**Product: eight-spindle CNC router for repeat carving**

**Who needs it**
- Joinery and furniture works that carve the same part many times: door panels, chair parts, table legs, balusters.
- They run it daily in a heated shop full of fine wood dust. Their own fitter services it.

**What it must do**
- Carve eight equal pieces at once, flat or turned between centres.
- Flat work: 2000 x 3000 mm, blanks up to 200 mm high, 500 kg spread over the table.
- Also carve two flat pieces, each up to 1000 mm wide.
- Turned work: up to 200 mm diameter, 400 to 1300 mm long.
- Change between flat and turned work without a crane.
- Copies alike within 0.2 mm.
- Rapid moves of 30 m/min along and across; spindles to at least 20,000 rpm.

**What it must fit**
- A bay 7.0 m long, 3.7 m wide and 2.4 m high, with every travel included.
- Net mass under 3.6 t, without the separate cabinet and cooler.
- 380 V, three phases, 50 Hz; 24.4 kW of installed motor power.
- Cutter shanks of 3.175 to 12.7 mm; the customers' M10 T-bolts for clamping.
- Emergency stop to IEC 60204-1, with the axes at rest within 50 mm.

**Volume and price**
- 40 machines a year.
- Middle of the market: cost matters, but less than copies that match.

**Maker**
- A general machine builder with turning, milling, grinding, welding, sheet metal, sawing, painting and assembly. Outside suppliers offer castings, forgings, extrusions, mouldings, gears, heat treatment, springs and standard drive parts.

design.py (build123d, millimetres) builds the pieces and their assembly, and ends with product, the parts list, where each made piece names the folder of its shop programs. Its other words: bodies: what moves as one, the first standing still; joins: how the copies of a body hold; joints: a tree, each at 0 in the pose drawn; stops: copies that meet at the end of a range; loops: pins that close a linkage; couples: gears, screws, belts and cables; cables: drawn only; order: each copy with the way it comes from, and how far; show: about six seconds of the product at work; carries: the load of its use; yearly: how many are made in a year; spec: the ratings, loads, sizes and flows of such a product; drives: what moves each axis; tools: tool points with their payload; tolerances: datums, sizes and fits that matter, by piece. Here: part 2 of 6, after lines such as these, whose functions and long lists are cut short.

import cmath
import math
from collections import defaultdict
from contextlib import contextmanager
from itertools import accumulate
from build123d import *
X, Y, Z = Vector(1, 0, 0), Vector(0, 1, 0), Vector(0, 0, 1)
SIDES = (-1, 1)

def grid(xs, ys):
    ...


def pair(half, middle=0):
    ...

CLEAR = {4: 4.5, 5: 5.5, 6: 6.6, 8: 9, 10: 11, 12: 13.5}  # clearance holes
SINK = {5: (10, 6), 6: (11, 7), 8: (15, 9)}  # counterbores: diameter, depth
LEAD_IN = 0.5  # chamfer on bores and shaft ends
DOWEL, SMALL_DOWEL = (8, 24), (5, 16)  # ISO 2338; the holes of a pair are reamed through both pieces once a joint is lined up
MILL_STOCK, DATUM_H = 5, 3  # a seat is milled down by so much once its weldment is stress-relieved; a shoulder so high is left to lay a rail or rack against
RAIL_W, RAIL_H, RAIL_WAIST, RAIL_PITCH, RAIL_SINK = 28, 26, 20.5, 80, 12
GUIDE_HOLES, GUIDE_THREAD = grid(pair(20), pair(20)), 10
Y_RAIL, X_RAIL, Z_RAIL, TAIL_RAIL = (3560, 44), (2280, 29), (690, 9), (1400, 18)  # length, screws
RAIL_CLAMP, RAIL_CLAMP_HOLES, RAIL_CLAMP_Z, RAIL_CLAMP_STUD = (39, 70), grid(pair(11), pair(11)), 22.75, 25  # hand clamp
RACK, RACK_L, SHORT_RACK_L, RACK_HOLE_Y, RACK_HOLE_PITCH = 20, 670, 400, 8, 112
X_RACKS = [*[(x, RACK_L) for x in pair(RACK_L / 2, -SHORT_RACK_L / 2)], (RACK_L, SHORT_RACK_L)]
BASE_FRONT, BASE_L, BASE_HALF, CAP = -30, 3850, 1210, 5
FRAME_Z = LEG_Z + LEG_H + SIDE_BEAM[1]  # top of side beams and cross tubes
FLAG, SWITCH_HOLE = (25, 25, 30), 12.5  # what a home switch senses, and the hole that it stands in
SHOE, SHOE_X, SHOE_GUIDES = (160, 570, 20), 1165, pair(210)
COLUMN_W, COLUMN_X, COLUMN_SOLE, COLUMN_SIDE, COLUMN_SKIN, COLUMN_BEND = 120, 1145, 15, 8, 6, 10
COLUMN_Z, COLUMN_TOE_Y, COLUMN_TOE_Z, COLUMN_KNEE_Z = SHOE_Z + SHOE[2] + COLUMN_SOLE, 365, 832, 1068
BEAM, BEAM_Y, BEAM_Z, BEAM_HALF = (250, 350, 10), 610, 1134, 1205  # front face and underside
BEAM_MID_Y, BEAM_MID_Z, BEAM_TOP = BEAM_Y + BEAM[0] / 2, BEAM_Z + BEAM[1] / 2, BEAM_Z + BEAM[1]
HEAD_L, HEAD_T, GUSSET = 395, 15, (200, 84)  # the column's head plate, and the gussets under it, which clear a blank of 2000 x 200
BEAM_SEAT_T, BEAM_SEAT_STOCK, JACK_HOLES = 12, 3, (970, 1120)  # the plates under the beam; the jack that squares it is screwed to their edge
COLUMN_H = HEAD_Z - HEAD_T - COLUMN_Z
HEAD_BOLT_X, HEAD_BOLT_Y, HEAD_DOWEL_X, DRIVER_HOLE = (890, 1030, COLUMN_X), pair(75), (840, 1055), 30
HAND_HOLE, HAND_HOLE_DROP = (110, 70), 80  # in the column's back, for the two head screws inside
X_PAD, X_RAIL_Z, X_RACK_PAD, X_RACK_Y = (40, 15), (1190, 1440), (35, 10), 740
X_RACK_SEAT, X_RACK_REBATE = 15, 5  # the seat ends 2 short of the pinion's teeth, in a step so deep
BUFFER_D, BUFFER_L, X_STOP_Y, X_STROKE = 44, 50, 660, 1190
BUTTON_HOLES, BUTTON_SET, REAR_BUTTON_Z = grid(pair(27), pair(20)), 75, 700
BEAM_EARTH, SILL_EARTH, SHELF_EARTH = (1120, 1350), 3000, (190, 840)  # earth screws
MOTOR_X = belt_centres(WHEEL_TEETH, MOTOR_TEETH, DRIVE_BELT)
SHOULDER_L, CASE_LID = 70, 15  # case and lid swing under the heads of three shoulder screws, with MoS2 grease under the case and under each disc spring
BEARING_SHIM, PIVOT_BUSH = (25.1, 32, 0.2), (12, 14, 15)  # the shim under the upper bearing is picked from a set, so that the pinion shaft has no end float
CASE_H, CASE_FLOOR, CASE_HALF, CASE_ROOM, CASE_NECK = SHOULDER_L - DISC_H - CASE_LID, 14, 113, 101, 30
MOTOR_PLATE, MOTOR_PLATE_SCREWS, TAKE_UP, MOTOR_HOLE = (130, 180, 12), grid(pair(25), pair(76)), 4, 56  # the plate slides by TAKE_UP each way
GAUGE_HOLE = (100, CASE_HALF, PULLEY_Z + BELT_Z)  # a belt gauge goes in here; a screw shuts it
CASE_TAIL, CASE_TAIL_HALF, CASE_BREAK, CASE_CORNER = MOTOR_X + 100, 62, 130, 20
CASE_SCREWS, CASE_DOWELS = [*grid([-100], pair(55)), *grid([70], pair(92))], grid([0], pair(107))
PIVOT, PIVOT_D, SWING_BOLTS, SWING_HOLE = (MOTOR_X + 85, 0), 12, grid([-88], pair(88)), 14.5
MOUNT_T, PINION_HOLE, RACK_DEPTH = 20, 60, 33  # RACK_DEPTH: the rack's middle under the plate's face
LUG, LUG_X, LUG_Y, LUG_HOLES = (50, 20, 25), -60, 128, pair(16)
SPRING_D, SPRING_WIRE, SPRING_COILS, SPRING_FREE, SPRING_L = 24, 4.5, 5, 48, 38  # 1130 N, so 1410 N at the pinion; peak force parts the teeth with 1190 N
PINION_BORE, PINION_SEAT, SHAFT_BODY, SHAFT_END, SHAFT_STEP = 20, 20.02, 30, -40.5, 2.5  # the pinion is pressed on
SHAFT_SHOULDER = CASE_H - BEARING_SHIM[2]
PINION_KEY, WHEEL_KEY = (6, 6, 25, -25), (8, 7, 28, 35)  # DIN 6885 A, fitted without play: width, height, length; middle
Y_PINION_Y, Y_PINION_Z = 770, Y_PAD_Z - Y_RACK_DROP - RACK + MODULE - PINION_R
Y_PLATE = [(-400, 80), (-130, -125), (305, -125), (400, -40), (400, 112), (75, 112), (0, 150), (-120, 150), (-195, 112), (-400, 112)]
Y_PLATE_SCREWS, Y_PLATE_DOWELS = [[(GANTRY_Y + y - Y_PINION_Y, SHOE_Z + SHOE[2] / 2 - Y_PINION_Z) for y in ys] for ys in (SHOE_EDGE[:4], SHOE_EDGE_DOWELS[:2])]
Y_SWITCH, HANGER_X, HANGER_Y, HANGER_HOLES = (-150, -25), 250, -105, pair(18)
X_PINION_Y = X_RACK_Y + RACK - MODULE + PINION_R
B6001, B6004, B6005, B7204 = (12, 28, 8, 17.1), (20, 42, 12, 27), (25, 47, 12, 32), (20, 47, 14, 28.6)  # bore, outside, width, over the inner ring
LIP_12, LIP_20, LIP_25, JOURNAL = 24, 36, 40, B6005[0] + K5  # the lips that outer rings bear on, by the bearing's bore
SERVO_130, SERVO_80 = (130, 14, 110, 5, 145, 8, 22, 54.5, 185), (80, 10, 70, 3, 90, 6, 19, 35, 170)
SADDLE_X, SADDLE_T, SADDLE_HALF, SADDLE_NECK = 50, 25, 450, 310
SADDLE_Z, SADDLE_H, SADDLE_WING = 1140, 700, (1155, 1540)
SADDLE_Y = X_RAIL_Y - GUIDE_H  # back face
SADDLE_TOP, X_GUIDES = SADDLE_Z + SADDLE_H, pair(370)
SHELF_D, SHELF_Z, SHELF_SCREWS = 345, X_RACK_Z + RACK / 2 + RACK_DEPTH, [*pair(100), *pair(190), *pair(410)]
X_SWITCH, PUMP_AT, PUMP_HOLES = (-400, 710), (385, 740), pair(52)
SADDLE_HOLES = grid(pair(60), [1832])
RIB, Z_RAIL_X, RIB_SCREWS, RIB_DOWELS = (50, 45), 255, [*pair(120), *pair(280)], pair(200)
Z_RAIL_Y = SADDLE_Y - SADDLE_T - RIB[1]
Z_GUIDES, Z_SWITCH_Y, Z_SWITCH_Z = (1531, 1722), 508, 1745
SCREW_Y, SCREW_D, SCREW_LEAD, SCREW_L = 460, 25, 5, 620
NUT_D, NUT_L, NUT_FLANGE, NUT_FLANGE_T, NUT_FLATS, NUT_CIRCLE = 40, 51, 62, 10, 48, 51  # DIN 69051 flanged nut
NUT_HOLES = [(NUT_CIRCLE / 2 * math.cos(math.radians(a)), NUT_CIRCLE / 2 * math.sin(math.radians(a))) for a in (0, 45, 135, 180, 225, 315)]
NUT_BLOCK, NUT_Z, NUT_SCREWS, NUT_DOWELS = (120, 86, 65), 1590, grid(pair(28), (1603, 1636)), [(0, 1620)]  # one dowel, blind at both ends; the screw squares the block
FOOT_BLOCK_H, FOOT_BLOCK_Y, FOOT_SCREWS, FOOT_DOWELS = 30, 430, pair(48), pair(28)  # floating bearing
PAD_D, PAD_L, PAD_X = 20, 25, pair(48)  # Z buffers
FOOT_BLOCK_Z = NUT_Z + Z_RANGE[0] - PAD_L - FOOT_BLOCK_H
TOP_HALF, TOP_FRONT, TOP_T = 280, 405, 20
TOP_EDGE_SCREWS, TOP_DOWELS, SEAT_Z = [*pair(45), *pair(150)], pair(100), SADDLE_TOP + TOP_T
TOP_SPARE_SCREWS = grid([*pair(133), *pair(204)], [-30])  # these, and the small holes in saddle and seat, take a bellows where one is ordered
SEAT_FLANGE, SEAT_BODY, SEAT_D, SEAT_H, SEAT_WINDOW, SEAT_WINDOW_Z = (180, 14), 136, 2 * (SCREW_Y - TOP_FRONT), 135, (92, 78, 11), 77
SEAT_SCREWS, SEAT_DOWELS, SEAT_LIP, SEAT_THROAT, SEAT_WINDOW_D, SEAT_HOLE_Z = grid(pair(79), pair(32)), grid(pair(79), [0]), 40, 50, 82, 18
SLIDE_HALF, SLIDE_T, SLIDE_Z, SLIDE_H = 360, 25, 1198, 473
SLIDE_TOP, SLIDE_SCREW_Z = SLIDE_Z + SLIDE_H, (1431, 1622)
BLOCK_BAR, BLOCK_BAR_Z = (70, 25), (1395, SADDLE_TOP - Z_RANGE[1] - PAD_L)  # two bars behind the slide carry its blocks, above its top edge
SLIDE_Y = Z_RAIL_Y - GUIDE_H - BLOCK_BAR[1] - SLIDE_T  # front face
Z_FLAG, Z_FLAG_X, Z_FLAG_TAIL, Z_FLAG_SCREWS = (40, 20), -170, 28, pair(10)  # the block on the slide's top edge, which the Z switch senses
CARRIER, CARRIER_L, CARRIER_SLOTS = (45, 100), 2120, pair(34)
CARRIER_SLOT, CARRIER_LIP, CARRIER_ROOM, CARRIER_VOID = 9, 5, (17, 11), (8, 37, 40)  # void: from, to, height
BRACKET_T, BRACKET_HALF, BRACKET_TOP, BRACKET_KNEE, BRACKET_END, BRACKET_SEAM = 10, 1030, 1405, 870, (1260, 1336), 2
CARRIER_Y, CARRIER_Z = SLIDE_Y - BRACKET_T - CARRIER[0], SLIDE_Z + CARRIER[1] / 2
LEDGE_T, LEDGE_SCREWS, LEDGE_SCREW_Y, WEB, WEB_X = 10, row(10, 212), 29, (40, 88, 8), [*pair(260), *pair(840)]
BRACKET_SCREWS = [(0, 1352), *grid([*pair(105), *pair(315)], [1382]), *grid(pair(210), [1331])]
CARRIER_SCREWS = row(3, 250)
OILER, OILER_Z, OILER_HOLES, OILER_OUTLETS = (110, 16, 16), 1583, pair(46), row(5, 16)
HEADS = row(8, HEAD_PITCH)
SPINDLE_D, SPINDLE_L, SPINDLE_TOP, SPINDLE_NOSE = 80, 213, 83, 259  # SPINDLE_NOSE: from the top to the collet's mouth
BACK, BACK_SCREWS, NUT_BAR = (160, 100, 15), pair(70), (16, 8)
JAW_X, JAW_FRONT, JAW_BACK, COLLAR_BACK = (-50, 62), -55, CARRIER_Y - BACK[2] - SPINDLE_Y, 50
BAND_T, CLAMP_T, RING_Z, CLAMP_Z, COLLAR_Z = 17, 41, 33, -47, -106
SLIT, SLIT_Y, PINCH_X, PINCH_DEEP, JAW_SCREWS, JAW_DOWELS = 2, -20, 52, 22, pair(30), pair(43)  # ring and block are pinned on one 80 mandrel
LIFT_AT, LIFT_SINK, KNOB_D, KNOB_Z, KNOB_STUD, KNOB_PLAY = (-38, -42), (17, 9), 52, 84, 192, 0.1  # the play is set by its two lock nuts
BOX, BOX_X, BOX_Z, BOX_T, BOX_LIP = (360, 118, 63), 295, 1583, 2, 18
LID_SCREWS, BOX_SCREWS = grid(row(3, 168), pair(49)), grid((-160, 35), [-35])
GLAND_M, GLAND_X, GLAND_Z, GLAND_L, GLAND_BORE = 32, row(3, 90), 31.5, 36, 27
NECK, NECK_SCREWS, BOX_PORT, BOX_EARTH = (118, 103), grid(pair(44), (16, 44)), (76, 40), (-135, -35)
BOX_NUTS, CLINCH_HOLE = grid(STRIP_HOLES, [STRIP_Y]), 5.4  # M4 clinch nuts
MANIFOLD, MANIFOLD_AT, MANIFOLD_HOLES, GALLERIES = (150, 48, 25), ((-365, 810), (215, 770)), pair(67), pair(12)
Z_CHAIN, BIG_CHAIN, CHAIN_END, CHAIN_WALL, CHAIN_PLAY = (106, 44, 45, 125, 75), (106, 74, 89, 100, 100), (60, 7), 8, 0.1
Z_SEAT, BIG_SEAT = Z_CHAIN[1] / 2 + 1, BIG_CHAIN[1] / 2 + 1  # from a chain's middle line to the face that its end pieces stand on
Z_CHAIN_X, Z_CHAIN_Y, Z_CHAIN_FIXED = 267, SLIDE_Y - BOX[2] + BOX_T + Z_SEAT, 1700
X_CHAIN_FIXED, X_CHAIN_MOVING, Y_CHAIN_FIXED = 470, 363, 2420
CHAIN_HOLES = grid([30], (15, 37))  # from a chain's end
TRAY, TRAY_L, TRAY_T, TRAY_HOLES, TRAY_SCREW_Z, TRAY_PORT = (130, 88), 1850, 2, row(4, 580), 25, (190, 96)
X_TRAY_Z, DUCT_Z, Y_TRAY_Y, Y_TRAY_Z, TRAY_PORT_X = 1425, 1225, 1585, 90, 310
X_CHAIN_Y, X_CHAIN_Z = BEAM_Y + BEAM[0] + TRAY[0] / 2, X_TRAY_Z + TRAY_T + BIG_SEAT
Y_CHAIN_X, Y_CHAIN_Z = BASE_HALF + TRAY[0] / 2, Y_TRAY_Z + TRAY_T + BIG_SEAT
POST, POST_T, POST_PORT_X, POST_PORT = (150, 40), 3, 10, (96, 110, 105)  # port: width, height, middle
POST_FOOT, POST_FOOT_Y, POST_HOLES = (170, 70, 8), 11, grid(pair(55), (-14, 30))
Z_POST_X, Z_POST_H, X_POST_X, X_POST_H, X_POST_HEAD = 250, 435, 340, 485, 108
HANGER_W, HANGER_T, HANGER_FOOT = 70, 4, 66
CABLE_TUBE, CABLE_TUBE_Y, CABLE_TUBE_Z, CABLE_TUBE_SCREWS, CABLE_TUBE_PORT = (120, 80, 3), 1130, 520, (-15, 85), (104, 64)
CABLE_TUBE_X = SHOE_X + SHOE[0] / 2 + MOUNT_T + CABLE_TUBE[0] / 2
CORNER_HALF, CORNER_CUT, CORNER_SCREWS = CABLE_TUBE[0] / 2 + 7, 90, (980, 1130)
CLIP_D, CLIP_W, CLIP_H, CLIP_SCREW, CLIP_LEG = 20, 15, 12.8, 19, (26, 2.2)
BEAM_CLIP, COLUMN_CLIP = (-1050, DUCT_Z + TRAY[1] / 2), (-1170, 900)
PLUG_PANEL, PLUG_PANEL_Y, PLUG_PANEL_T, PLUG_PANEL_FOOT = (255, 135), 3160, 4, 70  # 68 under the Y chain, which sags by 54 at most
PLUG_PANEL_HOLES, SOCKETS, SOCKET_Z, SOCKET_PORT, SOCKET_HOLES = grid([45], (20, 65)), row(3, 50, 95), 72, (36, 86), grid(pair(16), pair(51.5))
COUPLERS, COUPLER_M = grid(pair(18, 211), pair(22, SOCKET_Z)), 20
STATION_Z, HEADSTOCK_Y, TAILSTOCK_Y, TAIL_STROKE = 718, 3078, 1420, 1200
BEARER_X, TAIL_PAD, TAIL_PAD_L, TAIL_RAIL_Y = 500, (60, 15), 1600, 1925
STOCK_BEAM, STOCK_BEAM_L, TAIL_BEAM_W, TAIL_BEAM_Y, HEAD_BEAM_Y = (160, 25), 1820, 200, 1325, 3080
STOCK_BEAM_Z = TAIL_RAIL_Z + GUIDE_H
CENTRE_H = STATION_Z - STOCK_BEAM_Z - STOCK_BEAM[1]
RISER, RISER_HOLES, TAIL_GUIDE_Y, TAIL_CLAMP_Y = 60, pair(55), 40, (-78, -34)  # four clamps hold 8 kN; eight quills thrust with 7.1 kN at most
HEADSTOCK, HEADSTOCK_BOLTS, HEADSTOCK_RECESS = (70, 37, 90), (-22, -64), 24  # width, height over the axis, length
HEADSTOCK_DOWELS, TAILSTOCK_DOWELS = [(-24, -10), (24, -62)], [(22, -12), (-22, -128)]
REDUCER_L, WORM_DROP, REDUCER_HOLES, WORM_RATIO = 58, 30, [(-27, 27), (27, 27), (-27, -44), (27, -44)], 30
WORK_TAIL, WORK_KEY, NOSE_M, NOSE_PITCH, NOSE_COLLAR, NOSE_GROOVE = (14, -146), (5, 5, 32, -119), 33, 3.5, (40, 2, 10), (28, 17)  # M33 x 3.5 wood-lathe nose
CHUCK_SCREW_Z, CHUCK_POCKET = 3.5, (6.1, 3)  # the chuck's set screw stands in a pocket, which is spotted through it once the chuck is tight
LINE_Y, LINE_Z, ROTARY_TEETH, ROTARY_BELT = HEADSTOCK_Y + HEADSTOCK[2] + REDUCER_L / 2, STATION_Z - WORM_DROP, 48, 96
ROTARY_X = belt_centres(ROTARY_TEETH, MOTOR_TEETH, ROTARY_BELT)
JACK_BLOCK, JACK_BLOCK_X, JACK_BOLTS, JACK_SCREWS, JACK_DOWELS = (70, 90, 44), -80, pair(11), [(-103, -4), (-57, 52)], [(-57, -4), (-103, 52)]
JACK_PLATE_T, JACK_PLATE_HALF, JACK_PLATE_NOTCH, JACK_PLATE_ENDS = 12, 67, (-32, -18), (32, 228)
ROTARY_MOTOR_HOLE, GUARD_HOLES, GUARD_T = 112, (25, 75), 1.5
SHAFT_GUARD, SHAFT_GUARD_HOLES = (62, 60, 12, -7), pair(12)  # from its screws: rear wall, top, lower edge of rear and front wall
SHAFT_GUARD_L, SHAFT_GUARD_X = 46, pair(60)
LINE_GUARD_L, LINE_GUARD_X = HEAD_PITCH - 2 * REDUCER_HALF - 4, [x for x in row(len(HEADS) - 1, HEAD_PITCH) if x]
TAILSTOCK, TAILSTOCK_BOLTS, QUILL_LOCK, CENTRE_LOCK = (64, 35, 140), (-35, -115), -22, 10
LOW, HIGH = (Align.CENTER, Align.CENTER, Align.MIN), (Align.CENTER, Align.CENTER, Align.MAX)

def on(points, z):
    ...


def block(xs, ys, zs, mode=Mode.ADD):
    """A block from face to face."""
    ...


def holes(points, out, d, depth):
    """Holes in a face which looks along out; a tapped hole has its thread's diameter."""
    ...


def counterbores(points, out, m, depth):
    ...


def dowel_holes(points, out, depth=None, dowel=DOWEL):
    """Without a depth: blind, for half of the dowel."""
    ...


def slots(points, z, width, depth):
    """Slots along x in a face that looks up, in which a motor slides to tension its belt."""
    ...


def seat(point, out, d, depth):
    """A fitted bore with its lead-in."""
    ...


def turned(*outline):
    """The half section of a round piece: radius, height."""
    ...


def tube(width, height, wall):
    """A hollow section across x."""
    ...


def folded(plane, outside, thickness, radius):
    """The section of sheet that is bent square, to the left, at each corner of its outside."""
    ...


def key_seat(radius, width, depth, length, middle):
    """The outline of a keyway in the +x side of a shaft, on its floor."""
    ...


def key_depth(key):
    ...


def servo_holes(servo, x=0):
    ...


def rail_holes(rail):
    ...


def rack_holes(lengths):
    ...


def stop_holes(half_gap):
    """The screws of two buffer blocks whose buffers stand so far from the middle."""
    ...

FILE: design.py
def make_column_back():
    """x up, from its foot."""
    with BuildPart() as back:
        with BuildSketch():
            Rectangle(COLUMN_H, COLUMN_W, align=(Align.MIN, Align.CENTER))
            with Locations((COLUMN_H - HAND_HOLE_DROP, 0)):
                SlotOverall(*HAND_HOLE, mode=Mode.SUBTRACT)
        extrude(amount=COLUMN_SKIN)
        holes([(COLUMN_CLIP[1] - COLUMN_Z, COLUMN_X + COLUMN_CLIP[0] - CLIP_SCREW, COLUMN_SKIN)], Z, 6, COLUMN_SKIN)
    return back.part


def head_plate(thickness, screw):
    """x from the middle of the column, outward."""
    block((COLUMN_W / 2 - HEAD_L, COLUMN_W / 2), pair(BEAM[0] / 2), (-thickness, 0))
    holes([(x - COLUMN_X, y, 0) for x, y in grid(HEAD_BOLT_X, HEAD_BOLT_Y)], Z, screw, thickness)
    dowel_holes([(x - COLUMN_X, 0, 0) for x in HEAD_DOWEL_X], Z, thickness)


def make_column_head():
    with BuildPart() as head:
        head_plate(HEAD_T, CLEAR[10])
    return head.part


def make_beam_seat():
    """Welded under each end of the beam, and faced in line with the other."""
    with BuildPart() as part:
        head_plate(BEAM_SEAT_T, 10)
        for side in SIDES:
            holes([(x - COLUMN_X, side * BEAM[0] / 2, -BEAM_SEAT_T / 2) for x in JACK_HOLES], Y * side, 6, 12)
    return part.part


def gusset(length, height, thickness):
    with BuildPart() as part:
        with BuildSketch():
            Polygon((0, 0), (length, 0), (length, 4), (4, height), (0, height), align=None)
        extrude(amount=thickness / 2, both=True)
    return part.part


def make_column_gusset():
    return gusset(*GUSSET, COLUMN_SIDE)


def make_beam():
    deep, high, wall = BEAM[0] / 2, BEAM[1] / 2, BEAM[2]
    with BuildPart() as beam:
        extrude(tube(*BEAM), amount=BEAM_HALF - CAP, both=True)
        holes([(x, X_STOP_Y - BEAM_MID_Y + y, high) for x, y in stop_holes(X_STROKE / 2 + SADDLE_HALF)], Z, 8, wall)
        holes([(x, deep, z + TRAY_SCREW_Z - BEAM_MID_Z) for x, z in grid(TRAY_HOLES, (X_TRAY_Z, DUCT_Z))], Y, 6, wall)
        small = [BEAM_EARTH, (BEAM_CLIP[0], BEAM_CLIP[1] + CLIP_SCREW), *grid(CORNER_SCREWS, [DUCT_Z + TRAY_SCREW_Z])]
        holes([(x, deep, z - BEAM_MID_Z) for x, z in small], Y, 6, wall)
    return beam.part


def make_beam_cap():
    with BuildPart() as cap:
        with BuildSketch():
            RectangleRounded(BEAM[0], BEAM[1], BEAM[2])
        extrude(amount=CAP / 2, both=True)
        holes([(BUTTON_SET + x, y, CAP / 2) for x, y in BUTTON_HOLES], Z, 4, CAP)
    return cap.part


def make_x_rail_pad():
    with BuildPart() as pad:
        Box(X_RAIL[0], *X_PAD, align=HIGH)
        block(pair(X_RAIL[0] / 2), (-X_PAD[0] / 2, -RAIL_W / 2), (0, DATUM_H))
        holes([(x, 0, 0) for x in rail_holes(X_RAIL)], Z, 8, X_PAD[1])
    return pad.part


def make_x_rack_pad():
    """y from the ledge that the rack's back lies against."""
    xs, (wide, thick), edge = pair(sum(length for _, length in X_RACKS) / 2 + 5), X_RACK_PAD, X_RACK_SEAT + MILL_STOCK
    with BuildPart() as pad:
        block(xs, (edge - wide, edge), (-thick, 0))
        block(xs, (edge - wide, 0), (0, DATUM_H))
        block(xs, (X_RACK_SEAT, edge), (-X_RACK_REBATE, 0), Mode.SUBTRACT)
        holes([(x, RACK_HOLE_Y, 0) for x in rack_holes(X_RACKS)], Z, 6, thick)
    return pad.part


# ---- Rack drive ----------------------------------------------------------------------------------------------------
def case_outline():
    half = [(-CASE_HALF, CASE_HALF), (CASE_BREAK, CASE_HALF), (CASE_TAIL, CASE_TAIL_HALF)]
    with BuildSketch() as outline:
        Polygon(*[(x, -y) for x, y in half], *half[::-1], align=None)
        fillet(outline.vertices(), CASE_CORNER)
    return outline.sketch


def belt_outline(r1, r2, centres):
    """Two circles and the tangents between them."""
    lean = math.asin((r1 - r2) / centres)
    (x1, y1), (x2, y2) = [(x + r * math.sin(lean), r * math.cos(lean)) for x, r in ((0, r1), (centres, r2))]
    with BuildSketch() as outline:
        with BuildLine():
            ThreePointArc((x1, y1), (-r1, 0), (x1, -y1))
            Line((x1, -y1), (x2, -y2))
            ThreePointArc((x2, -y2), (centres + r2, 0), (x2, y2))
            Line((x2, y2), (x1, y1))
        make_face()
    return outline.sketch


def swing_holes(top):
    holes(on([PIVOT], top), Z, PIVOT_BUSH[1], top)
    holes(on(SWING_BOLTS, top), Z, SWING_HOLE, top)


def make_drive_case():
    with BuildPart() as case:
        extrude(case_outline(), amount=CASE_H)
        extrude(Pos(0, 0, CASE_FLOOR) * belt_outline(CASE_ROOM, CASE_NECK, MOTOR_X), amount=CASE_H, mode=Mode.SUBTRACT)
        seat((0, 0, CASE_FLOOR), Z, B6005[1], B6005[2])
        holes([(0, 0, CASE_FLOOR)], Z, LIP_25, CASE_FLOOR)
        swing_holes(CASE_H)
        holes(on(CASE_SCREWS, CASE_H), Z, 6, 14)
        holes(on(CASE_DOWELS, CASE_H), Z, 5, 10)
        for side in SIDES:
            holes([(LUG_X, side * CASE_HALF, LUG[2] / 2)], Y * side, 8, 16)
        holes([GAUGE_HOLE], Y, 8, 14)
        holes([GAUGE_HOLE], Y, 6.8, CASE_HALF)
    return case.part


def make_drive_lid():
    with BuildPart() as lid:
        extrude(case_outline(), amount=CASE_LID)
        seat((0, 0, 0), -Z, B6005[1], B6005[2])
        holes([(0, 0, CASE_LID)], Z, LIP_25, CASE_LID)
        holes([(MOTOR_X, 0, CASE_LID)], Z, MOTOR_HOLE, CASE_LID)
        holes([(MOTOR_X + x, y, CASE_LID) for x, y in MOTOR_PLATE_SCREWS], Z, 8, CASE_LID)
        swing_holes(CASE_LID)
        holes(on(CASE_SCREWS, CASE_LID), Z, CLEAR[6], CASE_LID)
        holes(on(CASE_DOWELS, CASE_LID), Z, 5, CASE_LID)
    return lid.part


def make_motor_plate():
    thick = MOTOR_PLATE[2]
    with BuildPart() as plate:
        with BuildSketch():
            RectangleRounded(*MOTOR_PLATE[:2], 8)
        extrude(amount=thick)
        seat((0, 0, thick), Z, SERVO_130[2] + 0.2, thick)  # spigot of a 130 servo
        holes(on(servo_holes(SERVO_130), thick), Z, 8, thick)
        slots(MOTOR_PLATE_SCREWS, thick, CLEAR[8], thick)
    return plate.part


def make_pinion_shaft():
    end, r, body, top, c = PINION_SEAT / 2, JOURNAL / 2, SHAFT_BODY / 2, CASE_H + B6005[2], LEAD_IN
    with BuildPart() as shaft:
        revolve(turned((0, SHAFT_END), (end - c, SHAFT_END), (end, SHAFT_END + c), (end, SHAFT_STEP), (r - c, SHAFT_STEP), (r, SHAFT_STEP + c), (r, CASE_FLOOR),
                       (body - c, CASE_FLOOR), (body, CASE_FLOOR + c), (body, SHAFT_SHOULDER - c), (body - c, SHAFT_SHOULDER), (r, SHAFT_SHOULDER), (r, top - c), (r - c, top), (0, top)))
        for radius, key in ((end, PINION_KEY), (body, WHEEL_KEY)):
            extrude(key_seat(radius, key[0], key_depth(key), *key[2:]), amount=key[1], mode=Mode.SUBTRACT)
        holes([(0, 0, SHAFT_END)], -Z, 6, 16)
    return shaft.part


def make_spring_lug():
    with BuildPart() as lug:
        Box(*LUG, align=LOW)
        holes([(x, 0, LUG[2]) for x in LUG_HOLES], Z, CLEAR[6], LUG[2])
        holes([(0, LUG[1] / 2, LUG[2] / 2)], Y, CLEAR[10], LUG[1])
    return lug.part


def make_mesh_spring():
    with BuildPart() as spring:
        Cylinder(SPRING_D / 2, SPRING_L, align=LOW)
        Hole(SPRING_D / 2 - SPRING_WIRE)
    return spring.part


def drive_mount():
    """The holes that a plate needs to carry a rack drive."""
    holes([(0, 0, 0)], Z, PINION_HOLE, MOUNT_T)
    holes(on([PIVOT, *SWING_BOLTS], 0), Z, 10, MOUNT_T)
    holes([(LUG_X + x, LUG_Y, 0) for x in LUG_HOLES], Z, 6, MOUNT_T)


def make_drive_plate():
    with BuildPart() as plate:
        with BuildSketch() as outline:
            Polygon(*Y_PLATE, align=None)
            fillet(outline.vertices(), 10)
        extrude(amount=-MOUNT_T)
        drive_mount()
        holes(on(Y_PLATE_SCREWS, 0), Z, CLEAR[8], MOUNT_T)
        holes(on([Y_SWITCH], 0), Z, SWITCH_HOLE, MOUNT_T)
        dowel_holes(on(Y_PLATE_DOWELS, 0), Z, MOUNT_T)
        holes([(HANGER_X + x, HANGER_Y, 0) for x in HANGER_HOLES] + on(grid([CABLE_TUBE_Y - Y_PINION_Y], CABLE_TUBE_SCREWS), 0), Z, 6, MOUNT_T)
    return plate.part


# ---- Saddle and Z unit; plates that face the front have y up ------------------------------------------------------------------
Z_POST_Y = Z_CHAIN_Y + 2 * Z_CHAIN[3] + Z_SEAT
X_POST_Y = X_CHAIN_Y - BIG_CHAIN[0] / 2 - 4
SADDLE_GUIDE_HOLES = [(x + u, z - SADDLE_Z + v) for x, z in grid(X_GUIDES, X_RAIL_Z) for u, v in GUIDE_HOLES]
SADDLE_SHELF_HOLES = grid(SHELF_SCREWS, [SHELF_Z - MOUNT_T / 2 - SADDLE_Z])
SADDLE_RIB_HOLES = grid(pair(Z_RAIL_X), [SADDLE_H / 2 + z for z in RIB_SCREWS])
SADDLE_FOOT_HOLES = grid(FOOT_SCREWS, [FOOT_BLOCK_Z + FOOT_BLOCK_H / 2 - SADDLE_Z])
SADDLE_DOWELS = grid(pair(Z_RAIL_X), [SADDLE_H / 2 + z for z in RIB_DOWELS]) + grid(FOOT_DOWELS, [SADDLE_FOOT_HOLES[0][1]])
TOP_EDGE_Y, RIB_MID_Y = SADDLE_Y - SADDLE_T / 2 - SCREW_Y, Z_RAIL_Y + RIB[1] / 2
TOP_SCREWS = [*grid(TOP_EDGE_SCREWS, [TOP_EDGE_Y]), *grid(pair(Z_RAIL_X), [RIB_MID_Y - SCREW_Y])]


def make_saddle():
    low, high = [z - SADDLE_Z for z in SADDLE_WING]
    half = [(SADDLE_NECK, 0), (SADDLE_NECK + low, low), (SADDLE_HALF, low), (SADDLE_HALF, high), (SADDLE_NECK, high), (SADDLE_NECK, SADDLE_H)]
    with BuildPart() as saddle:
        with BuildSketch() as outline:
            Polygon(*half, *[(-x, y) for x, y in half[::-1]], align=None)
            fillet(outline.vertices(), 10)
        extrude(amount=SADDLE_T)
        counterbores(on(SADDLE_GUIDE_HOLES + SADDLE_SHELF_HOLES, SADDLE_T), Z, 8, SADDLE_T)
        holes(on(SADDLE_RIB_HOLES + SADDLE_FOOT_HOLES, SADDLE_T), Z, CLEAR[8], SADDLE_T)
        dowel_holes(on(SADDLE_DOWELS, SADDLE_T), Z, SADDLE_T)
        holes([(x, z - SADDLE_Z, SADDLE_T) for x, z in SADDLE_HOLES], Z, 6, SADDLE_T)
        holes([(x, SADDLE_H, SADDLE_T / 2) for x in TOP_EDGE_SCREWS], Y, 8, 20)
        dowel_holes([(x, SADDLE_H, SADDLE_T / 2) for x in TOP_DOWELS], Y)
    return saddle.part


def make_shelf():
    """Reaches over the beam. It has the axes of the X drive: x to the left, y to the front"""
    def here(x, y):
        return -x, X_PINION_Y - y, 0

    front = X_PINION_Y - SADDLE_Y
    with BuildPart() as shelf:
        block(pair(SADDLE_HALF), (front - SHELF_D, front), (-MOUNT_T, 0))
        drive_mount()
        holes([(x, front, -MOUNT_T / 2) for x in SHELF_SCREWS], Y, 8, 22)
        holes([here(x + u, Z_POST_Y + v) for x in pair(Z_POST_X) for u, v in POST_HOLES], Z, 6, MOUNT_T)
        holes([here(X_POST_X + u, X_POST_Y - v) for u, v in POST_HOLES], Z, 6, MOUNT_T)
        holes([here(x + u, y) for x, y in MANIFOLD_AT for u in MANIFOLD_HOLES], Z, 6, MOUNT_T)
        holes([here(PUMP_AT[0], PUMP_AT[1] + v) for v in PUMP_HOLES] + [here(*SHELF_EARTH)], Z, 6, MOUNT_T)
        holes([here(*X_SWITCH)], Z, SWITCH_HOLE, MOUNT_T)
    return shelf.part


def make_z_rib():
    """x up; the rail stands on z = 0, against a shoulder."""
    wide, deep = RIB
    with BuildPart() as rib:
        Box(SADDLE_H, wide, deep, align=HIGH)
        block(pair(SADDLE_H / 2), (RAIL_W / 2, wide / 2), (0, DATUM_H))
        holes([(x, 0, 0) for x in rail_holes(Z_RAIL)], Z, 8, 16)
        holes([(x, 0, -deep) for x in RIB_SCREWS], -Z, 8, 20)
        dowel_holes([(x, 0, -deep) for x in RIB_DOWELS], -Z)
        holes([(SADDLE_H / 2, 0, -deep / 2)], X, 8, 20)
        holes([(Z_SWITCH_Z - SADDLE_Z - SADDLE_H / 2, wide / 2, Z_RAIL_Y - Z_SWITCH_Y)], Y, SWITCH_HOLE, wide)
    return rib.part


def make_top_plate():
    with BuildPart() as plate:
        block(pair(TOP_HALF), (TOP_FRONT - SCREW_Y, SADDLE_Y - SCREW_Y), (0, TOP_T))
        holes([(0, 0, TOP_T)], Z, LIP_20, TOP_T)  # its rim carries the lower bearing's outer ring
        holes(on(TOP_SCREWS, TOP_T), Z, CLEAR[8], TOP_T)
        holes(on(SEAT_SCREWS, TOP_T), Z, 8, TOP_T)
        dowel_holes(on(SEAT_DOWELS + grid(TOP_DOWELS, [TOP_EDGE_Y]), TOP_T), Z, TOP_T)
        holes(on(TOP_SPARE_SCREWS, TOP_T), Z, 6, TOP_T)
    return plate.part


def make_motor_seat():
    wide, flange = SEAT_FLANGE[0] / 2, SEAT_FLANGE[1]
    half = [(wide, 0), (wide, flange), (SEAT_BODY / 2, flange), (SEAT_BODY / 2, SEAT_H)]
    with BuildPart() as part:
        with BuildSketch(Plane.XZ):
            Polygon(*half, *[(-x, z) for x, z in half[::-1]], align=None)
        extrude(amount=SEAT_D / 2, both=True)
        with BuildSketch(Plane.XZ.offset(SEAT_D / 2)):
            with Locations((0, SEAT_WINDOW_Z)):
                RectangleRounded(*SEAT_WINDOW)
        extrude(amount=-SEAT_WINDOW_D, mode=Mode.SUBTRACT)
        holes([(0, -SEAT_D / 2, SEAT_HOLE_Z)], -Y, 6, 12)
        seat((0, 0, 0), -Z, B7204[1], 2 * B7204[2])
        holes([(0, 0, 0)], -Z, SEAT_LIP, SEAT_WINDOW_Z)
        seat((0, 0, SEAT_H), Z, SERVO_80[2] + 0.04, SERVO_80[3] + 1)  # spigot of an 80 servo
        holes([(0, 0, SEAT_H)], Z, SEAT_THROAT, SEAT_H - SEAT_WINDOW_Z)
        holes(on(servo_holes(SERVO_80), SEAT_H), Z, 6, SEAT_H - SEAT_WINDOW_Z)
        holes(on(SEAT_SCREWS, 0), -Z, CLEAR[8], flange)
        dowel_holes(on(SEAT_DOWELS, 0), -Z, flange)
    return part.part


def make_nut_block():
    """Lies on the ball nut's flange"""
    front = SLIDE_Y + SLIDE_T - SCREW_Y
    with BuildPart() as part:
        block(pair(NUT_BLOCK[0] / 2), (front, front + NUT_BLOCK[1]), (0, NUT_BLOCK[2]))
        seat((0, 0, 0), -Z, NUT_D + 0.04, NUT_BLOCK[2])
        holes(on(NUT_HOLES, 0), -Z, 6, 15)
        holes([(x, front, z - NUT_Z) for x, z in NUT_SCREWS], -Y, 8, 18)
        dowel_holes([(x, front, z - NUT_Z) for x, z in NUT_DOWELS], -Y)
    return part.part


def make_foot_block():
    """The screw's lower bearing floats in it"""
    back = SADDLE_Y - SADDLE_T - SCREW_Y
    with BuildPart() as part:
        block(pair(NUT_BLOCK[0] / 2), (FOOT_BLOCK_Y - SCREW_Y, back), (0, FOOT_BLOCK_H))
        seat((0, 0, FOOT_BLOCK_H), Z, B6004[1], FOOT_BLOCK_Z + FOOT_BLOCK_H - (SEAT_Z - SCREW_L - B6004[2]) + 0.5)
        holes([(0, 0, FOOT_BLOCK_H)], Z, LIP_20, FOOT_BLOCK_H)
        holes(on(grid(PAD_X, [0]), FOOT_BLOCK_H), Z, 6, 18)
        holes([(x, back, FOOT_BLOCK_H / 2) for x in FOOT_SCREWS], Y, 8, 20)
        dowel_holes([(x, back, FOOT_BLOCK_H / 2) for x in FOOT_DOWELS], Y)
    return part.part


# ---- Slide, carrier and holders -----------------------------------------------------------------------------------------------
BAR_SUNK, BAR_TAPS = [[(u, z + v) for z in heights for u, v in GUIDE_HOLES] for heights in (Z_GUIDES, SLIDE_SCREW_Z)]
SLIDE_SUNK = [(x + u, z) for x in pair(Z_RAIL_X) for u, z in BAR_TAPS]
SLIDE_BOX_HOLES, SLIDE_RELIEFS = [[(side * (BOX_X + x), BOX_Z + y) for side in SIDES for x, y in points] for points in (BOX_SCREWS + [BOX_EARTH], BOX_NUTS[:1])]


def on_slide(points, z):
    return [(x, height - SLIDE_Z, z) for x, height in points]


def make_slide():
    with BuildPart() as slide:
        with BuildSketch():
            with Locations((0, SLIDE_H / 2)):
                RectangleRounded(2 * SLIDE_HALF, SLIDE_H, 4)
        extrude(amount=-SLIDE_T)
        counterbores(on_slide(SLIDE_SUNK + NUT_SCREWS, 0), Z, 8, SLIDE_T)
        holes(on_slide(BRACKET_SCREWS + grid(CARRIER_SCREWS, [CARRIER_Z]), 0), Z, 8, SLIDE_T)
        holes(on_slide(SLIDE_BOX_HOLES + grid(OILER_HOLES, [OILER_Z]), 0), Z, 6, SLIDE_T)
        holes(on_slide(SLIDE_RELIEFS, 0), Z, CLEAR[8], SLIDE_T)  # room for the boxes' clinch nuts
        dowel_holes(on_slide(NUT_DOWELS, -SLIDE_T), -Z)
        holes([(Z_FLAG_X + x, SLIDE_H, -SLIDE_T / 2) for x in Z_FLAG_SCREWS], Y, 6, 16)
    return slide.part


def make_block_bar():
    """Joins two Z blocks to the slide, and carries an upper buffer"""
    wide, thick = BLOCK_BAR
    with BuildPart() as bar:
        block(pair(wide / 2), [z - SLIDE_Z for z in BLOCK_BAR_Z], (-thick, 0))
        counterbores(on_slide(BAR_SUNK, 0), Z, 8, thick)
        holes(on_slide(BAR_TAPS, 0), Z, 8, thick)
        holes([(0, BLOCK_BAR_Z[1] - SLIDE_Z, -thick / 2)], Y, 6, 16)
    return bar.part


def make_z_flag():
    """y from the slide's front face; its tail reaches the switch in the left rib"""
    (wide, thick), tip = Z_FLAG, Z_SWITCH_TIP + STEEL_GAP - Z_RAIL_X - RIB[0] / 2 - Z_FLAG_X
    near, far = pair(Z_FLAG_TAIL / 2, Z_SWITCH_Y - SLIDE_Y)
    with BuildPart() as flag:
        with BuildSketch() as outline:
            Polygon((-wide / 2, 0), (wide / 2, 0), (wide / 2, far), (tip, far), (tip, near), (-wide / 2, near), align=None)
            fillet(outline.vertices(), 3)
        extrude(amount=thick)
        counterbores([(x, SLIDE_T / 2, thick) for x in Z_FLAG_SCREWS], Z, 6, thick)
    return flag.part


def make_bracket_plate():
    """One half of the bracket; two screws stand in the seam."""
    inner = BRACKET_SEAM / 2
    corners = [(SLIDE_HALF, SLIDE_Z), *grid([BRACKET_HALF], BRACKET_END), (BRACKET_KNEE, BRACKET_TOP)]
    with BuildPart() as plate:
        with BuildSketch() as outline:
            Polygon(*[(x, z - SLIDE_Z) for x, z in [(inner, SLIDE_Z), *corners, (inner, BRACKET_TOP)]], align=None)
            fillet(outline.vertices().filter_by_position(Axis.X, SLIDE_HALF, BRACKET_HALF), 8)
        extrude(amount=BRACKET_T / 2, both=True)
        holes(on_slide([(x, z) for x, z in BRACKET_SCREWS + grid(CARRIER_SCREWS, [CARRIER_Z]) if x >= 0], BRACKET_T / 2), Z, CLEAR[8], BRACKET_T)
    return plate.part


def make_bracket_ledge():
    with BuildPart() as ledge:
        block((BRACKET_SEAM / 2, BRACKET_HALF), (0, CARRIER[0]), pair(LEDGE_T / 2))
        holes([(x, LEDGE_SCREW_Y, LEDGE_T / 2) for x in LEDGE_SCREWS if x > 0], Z, CLEAR[8], LEDGE_T)
    return ledge.part


def make_bracket_web():
    return gusset(*WEB)


def make_carrier():
    """y from its front face; two T-slots for M8 nut bars."""
    with BuildPart() as bar:
        with BuildSketch(Plane.YZ):
            with Locations((CARRIER[0] / 2, 0)):
                Rectangle(*CARRIER)
            with Locations(*grid([CARRIER_LIP / 2], CARRIER_SLOTS)):
                Rectangle(CARRIER_LIP, CARRIER_SLOT, mode=Mode.SUBTRACT)
            with Locations(*grid([CARRIER_LIP + CARRIER_ROOM[1] / 2], CARRIER_SLOTS)):
                Rectangle(CARRIER_ROOM[1], CARRIER_ROOM[0], mode=Mode.SUBTRACT)
            with Locations((sum(CARRIER_VOID[:2]) / 2, 0)):
                Rectangle(CARRIER_VOID[1] - CARRIER_VOID[0], CARRIER_VOID[2], mode=Mode.SUBTRACT)
        extrude(amount=CARRIER_L / 2, both=True)
        holes(on(grid(LEDGE_SCREWS, [LEDGE_SCREW_Y]), CARRIER[1] / 2), Z, 8, 20)
        holes([(x, 0, 0) for x in CARRIER_SCREWS], -Y, SINK[8][0], CARRIER_VOID[0])
        holes([(x, 0, 0) for x in CARRIER_SCREWS], -Y, CLEAR[8], CARRIER[0])
    return bar.part


def make_nut_bar():
    with BuildPart() as bar:
        Box(BACK[0], *NUT_BAR, align=HIGH)
        holes([(x, 0, 0) for x in BACK_SCREWS], Z, 8, NUT_BAR[1])
    return bar.part


BACK_JAW_HOLES, BACK_DOWELS = [grid(xs, (RING_Z + BAND_T / 2, CLAMP_Z + CLAMP_T / 2)) for xs in (JAW_SCREWS, JAW_DOWELS)]


def make_holder_back():
    with BuildPart() as back:
        Box(*BACK, align=LOW)
        holes(on(grid(BACK_SCREWS, CARRIER_SLOTS), BACK[2]), Z, CLEAR[8], BACK[2])
        counterbores(on(BACK_JAW_HOLES, 0), -Z, 6, BACK[2])
        dowel_holes(on(BACK_DOWELS, 0), -Z, BACK[2], SMALL_DOWEL)
    return back.part


def jaw(thickness, back):
    """A slit block round the spindle, with the screw hole that draws it shut."""
    block(JAW_X, (JAW_FRONT, back), (0, thickness))
    seat((0, 0, thickness), Z, SPINDLE_D, thickness)  # 80 H7
    block((0, JAW_X[1]), pair(SLIT / 2, SLIT_Y), (0, thickness), Mode.SUBTRACT)
    holes([(PINCH_X, JAW_FRONT, pinch_height(thickness))], -Y, CLEAR[6], SLIT_Y - JAW_FRONT)
    holes([(PINCH_X, SLIT_Y + SLIT / 2, pinch_height(thickness))], -Y, 6, PINCH_DEEP)


def pinch_height(thickness):
    return min(thickness / 2, 15)


def make_guide_ring():
    with BuildPart() as ring:
        jaw(BAND_T, JAW_BACK)
        holes([(PINCH_X, JAW_FRONT, BAND_T / 2)], -Y, *SINK[6])
        holes([(x, JAW_BACK, BAND_T / 2) for x in JAW_SCREWS], Y, 6, 15)
        dowel_holes([(x, JAW_BACK, BAND_T / 2) for x in JAW_DOWELS], Y, dowel=SMALL_DOWEL)
        holes(on([LIFT_AT], BAND_T), Z, CLEAR[8], BAND_T)
    return ring.part


def make_clamp_block():
    with BuildPart() as clamp:
        jaw(CLAMP_T, JAW_BACK)
        holes([(x, JAW_BACK, CLAMP_T / 2) for x in JAW_SCREWS], Y, 6, 15)
        dowel_holes([(x, JAW_BACK, CLAMP_T / 2) for x in JAW_DOWELS], Y, dowel=SMALL_DOWEL)
        holes(on([LIFT_AT], CLAMP_T), Z, 8, CLAMP_T)
        holes(on([LIFT_AT], CLAMP_T), Z, CLEAR[8], CLAMP_T / 2)
    return clamp.part


def make_lift_collar():
    with BuildPart() as collar:
        jaw(BAND_T, COLLAR_BACK)
        holes([(PINCH_X, JAW_FRONT, BAND_T / 2)], -Y, *SINK[6])
        holes(on([LIFT_AT], BAND_T), Z, CLEAR[8], BAND_T)
        holes(on([LIFT_AT], 0), -Z, *LIFT_SINK)
    return collar.part


# ---- Boxes, trays and chain brackets ------------------------------------------------------------------------------------------
def junction_box(side):
    """z out of the slide; side is the way in which its outer end points."""
    (long, high, deep), t = (BOX[0] / 2, BOX[1] / 2, BOX[2]), BOX_T
    walls = [(BOX_LIP - high, deep), (-high, deep), (-high, 0), (high, 0), (high, deep), (high - BOX_LIP, deep)]
    with BuildPart() as box:
        extrude(folded(Plane.YZ, walls, t, t), amount=long - 2 * t - 1, both=True)
        extrude(folded(Plane.XZ, [(-long, deep), (-long, 0), (long, 0), (long, deep)], t, t), amount=high - 2 * t - 1, both=True)
        holes([(x, -high, GLAND_Z) for x in GLAND_X], -Y, GLAND_M + 0.5, t)
        holes([(side * long, 0, GLAND_Z)], X * side, GLAND_M + 0.5, t)
        block(pair(BOX_PORT[0] / 2, side * (Z_CHAIN_X - BOX_X)), (high - t, high), pair(BOX_PORT[1] / 2, GLAND_Z), Mode.SUBTRACT)
        holes(on(LID_SCREWS, deep) + [(side * x, y, t) for x, y in BOX_NUTS], Z, CLINCH_HOLE, t)
        holes([(side * x, y, t) for x, y in BOX_SCREWS + [BOX_EARTH]], Z, CLEAR[6], t)
    return box.part


def make_junction_box_left():
    return junction_box(-1)


def make_junction_box_right():
    return junction_box(1)

def make_box_lid():
    with BuildPart() as lid:
        with BuildSketch():
            RectangleRounded(BOX[0], BOX[1], 3)
        extrude(amount=BOX_T)
        holes(on(LID_SCREWS, BOX_T), Z, CLEAR[4], BOX_T)
    return lid.part


def make_box_neck():
    """Holds the moving end of a Z chain; y from its front face."""
    half, deep = NECK[0] / 2, BOX[2] - BOX_T
    with BuildPart() as neck:
        extrude(folded(Plane.XY, [(-half, deep), (-half, 0), (half, 0), (half, deep)], BOX_T, BOX_T), amount=NECK[1], dir=Z)
        holes([(x, 0, z) for x, z in NECK_SCREWS], -Y, CLEAR[6], BOX_T)
    return neck.part


def tray_screws(chain_end):
    return [(chain_end + s, TRAY[0] / 2 + side * across, 0) for s, across in CHAIN_HOLES[1:] for side in SIDES]


def tray(chain_end):
    """The wall at y = 0 is screwed on; the key reaches its screws through the other."""
    wide, high = TRAY
    extrude(folded(Plane.YZ, [(0, high), (0, 0), (wide, 0), (wide, high)], TRAY_T, TRAY_T), amount=TRAY_L / 2, both=True)
    holes([(x, 0, TRAY_SCREW_Z) for x in TRAY_HOLES], -Y, CLEAR[6], TRAY_T)
    holes([(x, wide, TRAY_SCREW_Z) for x in TRAY_HOLES], Y, 16, TRAY_T)
    holes(tray_screws(chain_end), -Z, CLEAR[6], TRAY_T)


def make_y_chain_tray():
    with BuildPart() as part:
        tray(Y_TRAY_Y - Y_CHAIN_FIXED)
    return part.part


def make_x_chain_tray():
    with BuildPart() as part:
        tray(X_CHAIN_FIXED)
        block(pair(TRAY_PORT[0] / 2, TRAY_PORT_X), pair(TRAY_PORT[1] / 2, TRAY[0] / 2), (0, TRAY_T), Mode.SUBTRACT)
    return part.part


def chain_post(height):
    """A channel that is open toward +y; it is welded all round to its foot."""
    half, t = POST[0] / 2, POST_T
    extrude(folded(Plane.XY.offset(POST_FOOT[2]), [(-half, POST[1]), (-half, 0), (half, 0), (half, POST[1])], t, t), amount=height - POST_FOOT[2], dir=Z)


def make_post_foot():
    with BuildPart() as foot:
        with BuildSketch():
            with Locations((0, POST_FOOT_Y)):
                RectangleRounded(*POST_FOOT[:2], 4)
        extrude(amount=POST_FOOT[2])
        holes(on(POST_HOLES, POST_FOOT[2]), Z, CLEAR[6], POST_FOOT[2])
    return foot.part


def z_post_holes(side):
    return [(side * (Z_CHAIN_X - Z_POST_X) + x, Z_CHAIN_FIXED - SHELF_Z + z) for x, z in NECK_SCREWS]


def z_chain_post(side):
    with BuildPart() as post:
        chain_post(Z_POST_H)
        block(pair(POST_PORT[0] / 2, side * POST_PORT_X), (0, POST_T), pair(POST_PORT[1] / 2, POST_PORT[2]), Mode.SUBTRACT)
        holes([(x, 0, z) for x, z in z_post_holes(side)], -Y, CLEAR[6], POST_T)
    return post.part


def make_z_chain_post_left():
    return z_chain_post(-1)


def make_z_chain_post_right():
    return z_chain_post(1)


X_POST_HOLES = [(X_POST_X - X_CHAIN_MOVING - s, X_POST_Y - X_CHAIN_Y + side * across) for s, across in CHAIN_HOLES[1:] for side in SIDES]


def make_x_chain_post():
    """The chain's moving end hangs under its head."""
    t = POST_T
    with BuildPart() as post:
        chain_post(X_POST_H - 2 * t - 2)
        extrude(folded(Plane.YZ, [(t, X_POST_H - 4 * t - 2), (t, X_POST_H), (-X_POST_HEAD, X_POST_H)], t, t), amount=POST[0] / 2 - 2 * t - 2, both=True)
        holes(on(X_POST_HOLES, X_POST_H), Z, CLEAR[6], t)
    return post.part


HANGER_DROP = Y_PINION_Z + HANGER_Y - (Y_CHAIN_Z + 2 * BIG_CHAIN[3] + BIG_SEAT)
HANGER_FOOT_Y = [Y_CHAIN_X - SHOE_X - SHOE[0] / 2 - MOUNT_T + v for _, v in CHAIN_HOLES]


def make_chain_hanger():
    """Draws the Y chain along; y out of the drive plate"""
    with BuildPart() as hanger:
        extrude(folded(Plane.YZ, [(0, HANGER_DROP + 15), (0, 0), (HANGER_FOOT, 0)], HANGER_T, HANGER_T), amount=HANGER_W / 2, both=True)
        holes([(x, 0, HANGER_DROP) for x in HANGER_HOLES], -Y, CLEAR[6], HANGER_T)
        holes([(0, y, 0) for y in HANGER_FOOT_Y], -Z, CLEAR[6], HANGER_T)
    return hanger.part


def make_cable_tube():
    """x up, from the middle of the Y pinion; its -y wall lies on the drive plate, and the key reaches the screws through the other"""
    wide, _, wall = CABLE_TUBE
    with BuildPart() as part:
        extrude(Pos(CABLE_TUBE_Z - Y_PINION_Z, 0, 0) * tube(*CABLE_TUBE), amount=DUCT_Z - CABLE_TUBE_Z, dir=X)
        holes([(x, -wide / 2, 0) for x in CABLE_TUBE_SCREWS], -Y, CLEAR[6], wall)
        holes([(x, wide / 2, 0) for x in CABLE_TUBE_SCREWS], Y, 16, wall)
    return part.part


def tray_wall(start, end):
    """A wall that is bent up to the right of a floor's edge."""
    ahead, t = Vector(end) - Vector(start), TRAY_T
    across = Plane(start, x_dir=ahead.cross(Z), z_dir=-ahead)
    extrude(folded(across, [(-t, 0), (2 * t, 0), (2 * t, TRAY[1])], t, t), amount=ahead.length, dir=ahead)


def make_duct_corner():
    """Leads from the cable tube to the duct; y from the beam's back"""
    bend, port_y = 2 * TRAY_T, CABLE_TUBE_Y - BEAM_Y - BEAM[0]
    start, (inner, outer) = TRAY_L / 2 + 2, pair(CORNER_HALF - bend, CABLE_TUBE_X)
    near, far, end = bend, TRAY[0] - bend, port_y + CABLE_TUBE[1] / 2 + 5
    with BuildPart() as corner:
        with BuildSketch():
            Polygon((start, near), (outer - CORNER_CUT, near), (outer, near + CORNER_CUT), (outer, end), (inner, end), (inner, far), (start, far), align=None)
            with Locations((CABLE_TUBE_X, port_y)):
                Rectangle(*CABLE_TUBE_PORT, mode=Mode.SUBTRACT)
        extrude(amount=TRAY_T)
        tray_wall((start, near), (BEAM_HALF - CAP, near))
        tray_wall((outer, near + CORNER_CUT), (outer, end))
        tray_wall((inner, end), (inner, far + 35))
        tray_wall((inner - TRAY[1] - 10, far), (start, far))
        holes([(x, 0, TRAY_SCREW_Z) for x in CORNER_SCREWS], -Y, CLEAR[6], TRAY_T)
        holes([(x, TRAY[0], TRAY_SCREW_Z) for x in CORNER_SCREWS], Y, 16, TRAY_T)
    return corner.part


def make_plug_panel():
    """Where the cabinet's cables and the cooler's hoses are plugged in"""
    wide, high, t = *PLUG_PANEL, PLUG_PANEL_T
    with BuildPart() as panel:
        extrude(folded(Plane.XY, [(0, PLUG_PANEL_FOOT), (0, 0), (wide, 0)], t, t), amount=high, dir=Z)
        holes([(0, y, z) for y, z in PLUG_PANEL_HOLES], -X, CLEAR[6], t)
        for x in SOCKETS:
            block(pair(SOCKET_PORT[0] / 2, x), (0, t), pair(SOCKET_PORT[1] / 2, SOCKET_Z), Mode.SUBTRACT)
        holes([(x + u, 0, SOCKET_Z + v) for x in SOCKETS for u, v in SOCKET_HOLES], -Y, 4, t)
        holes([(x, 0, z) for x, z in COUPLERS], -Y, COUPLER_M + 0.5, t)
    return panel.part


# ---- Rotary stations -----------------------------------------------------------------------------------------------
TAIL_GUIDE_HOLES = [(x + u, TAIL_GUIDE_Y + v) for x in pair(BEARER_X) for u, v in GUIDE_HOLES]
TAIL_CLAMP_HOLES = [(x + u, y + v) for x, y in grid(pair(BEARER_X), TAIL_CLAMP_Y) for u, v in RAIL_CLAMP_HOLES]
TAILSTOCK_HOLES = grid(HEADS, [TAILSTOCK_Y - TAIL_BEAM_Y + z for z in TAILSTOCK_BOLTS])
TAIL_BEAM_DOWELS = [(x - u, TAILSTOCK_Y - TAIL_BEAM_Y + z) for x in HEADS for u, z in TAILSTOCK_DOWELS]
JACK_HOLES_IN_BEAM = grid(JACK_BOLTS, [LINE_Y + JACK_BLOCK_X - HEAD_BEAM_Y])
A_SWITCH = (HEADS[-1], HEADSTOCK_Y - NOSE_COLLAR[2] - CHUCK_SCREW_Z - HEAD_BEAM_Y)


def under_headstock(x, points):
    """Places in a headstock's sole, as they lie on its beam."""
    return [(x + u, HEADSTOCK_Y - HEAD_BEAM_Y - z) for u, z in points]


def make_tail_rail_pad():
    with BuildPart() as pad:
        Box(TAIL_PAD_L, *TAIL_PAD, align=HIGH)
        holes(on(grid(rail_holes(TAIL_RAIL), [0]) + stop_holes((TAIL_STROKE + TAIL_BEAM_W) / 2), 0), Z, 8, TAIL_PAD[1])
    return pad.part


def make_riser():
    with BuildPart() as riser:
        Box(STOCK_BEAM[0], RISER, STOCK_BEAM_Z - FRAME_Z, align=HIGH)
        holes([(x, 0, 0) for x in RISER_HOLES], Z, 10, 22)
    return riser.part


def make_tailstock_beam():
    thick = STOCK_BEAM[1]
    with BuildPart() as beam:
        Box(STOCK_BEAM_L, TAIL_BEAM_W, thick, align=HIGH)
        holes(on(TAILSTOCK_HOLES, 0), Z, CLEAR[10], thick)
        dowel_holes(on(TAIL_BEAM_DOWELS, 0), Z, thick)
        holes(on(TAIL_GUIDE_HOLES, 0), Z, CLEAR[8], thick)
        holes(on(TAIL_CLAMP_HOLES, 0), Z, CLEAR[6], thick)
    return beam.part


def make_headstock_beam():
    wide, thick = STOCK_BEAM
    with BuildPart() as beam:
        Box(STOCK_BEAM_L, wide, thick, align=HIGH)
        for x in HEADS:
            holes(on(under_headstock(x, grid([0], HEADSTOCK_BOLTS)), 0), Z, CLEAR[10], thick)
            dowel_holes(on(under_headstock(x, HEADSTOCK_DOWELS), 0), Z, thick)
        holes(on(JACK_HOLES_IN_BEAM + grid(pair(BEARER_X), RISER_HOLES), 0), Z, CLEAR[10], thick)
        holes(on([A_SWITCH], 0), Z, SWITCH_HOLE, thick)
        holes([(x + u, wide / 2, -thick / 2) for x, u in grid(SHAFT_GUARD_X + LINE_GUARD_X, SHAFT_GUARD_HOLES)], Y, 4, 10)
    return beam.part


JACK_SOLE, JACK_GAP = WORM_DROP - CENTRE_H, JACK_BLOCK[2]  # the rotary drive has x from the line toward the motor, y up, and z along the line


def make_jack_block():
    long, high, wide = JACK_BLOCK
    with BuildPart() as part:
        block(pair(long / 2, JACK_BLOCK_X), (JACK_SOLE, JACK_SOLE + high), pair(wide / 2))
        holes([(JACK_BLOCK_X, JACK_SOLE, z) for z in JACK_BOLTS], -Y, 10, 18)
        holes(on(JACK_SCREWS, wide / 2), Z, 8, wide)
        dowel_holes(on(JACK_DOWELS, wide / 2), Z, wide)
    return part.part


def jack_plate(side):
    """Its inner face, with the bearing's seat, lies on z = 0; the shaft has 0.2 of end play."""
    front, end, (step_x, step_y), half, t = JACK_BLOCK_X - JACK_BLOCK[0] / 2, JACK_PLATE_ENDS[side > 0], JACK_PLATE_NOTCH, JACK_PLATE_HALF, JACK_PLATE_T
    with BuildSketch() as outline:
        Polygon((front, step_y), (step_x, step_y), (step_x, -half), (end, -half), (end, half), (front, half), align=None)
        fillet(outline.vertices(), 8)
    extrude(outline.sketch, amount=side * t)
    seat((0, 0, 0), Z * -side, B6001[1], B6001[2] + 0.2 * (side < 0))
    holes([(0, 0, 0)], Z * -side, LIP_12, t)
    holes(on(JACK_SCREWS, 0), Z * -side, CLEAR[8], t)
    dowel_holes(on(JACK_DOWELS, 0), Z * -side, t)


def make_bearing_plate():
    with BuildPart() as plate:
        jack_plate(-1)
    return plate.part


def make_rotary_motor_plate():
    t = JACK_PLATE_T
    with BuildPart() as plate:
        jack_plate(1)
        slots([(ROTARY_X, 0)], t, ROTARY_MOTOR_HOLE, t)
        slots(servo_holes(SERVO_130, ROTARY_X), t, CLEAR[8], t)
        holes([(x, JACK_PLATE_HALF, t / 2) for x in GUARD_HOLES], Y, 4, 10)
    return plate.part
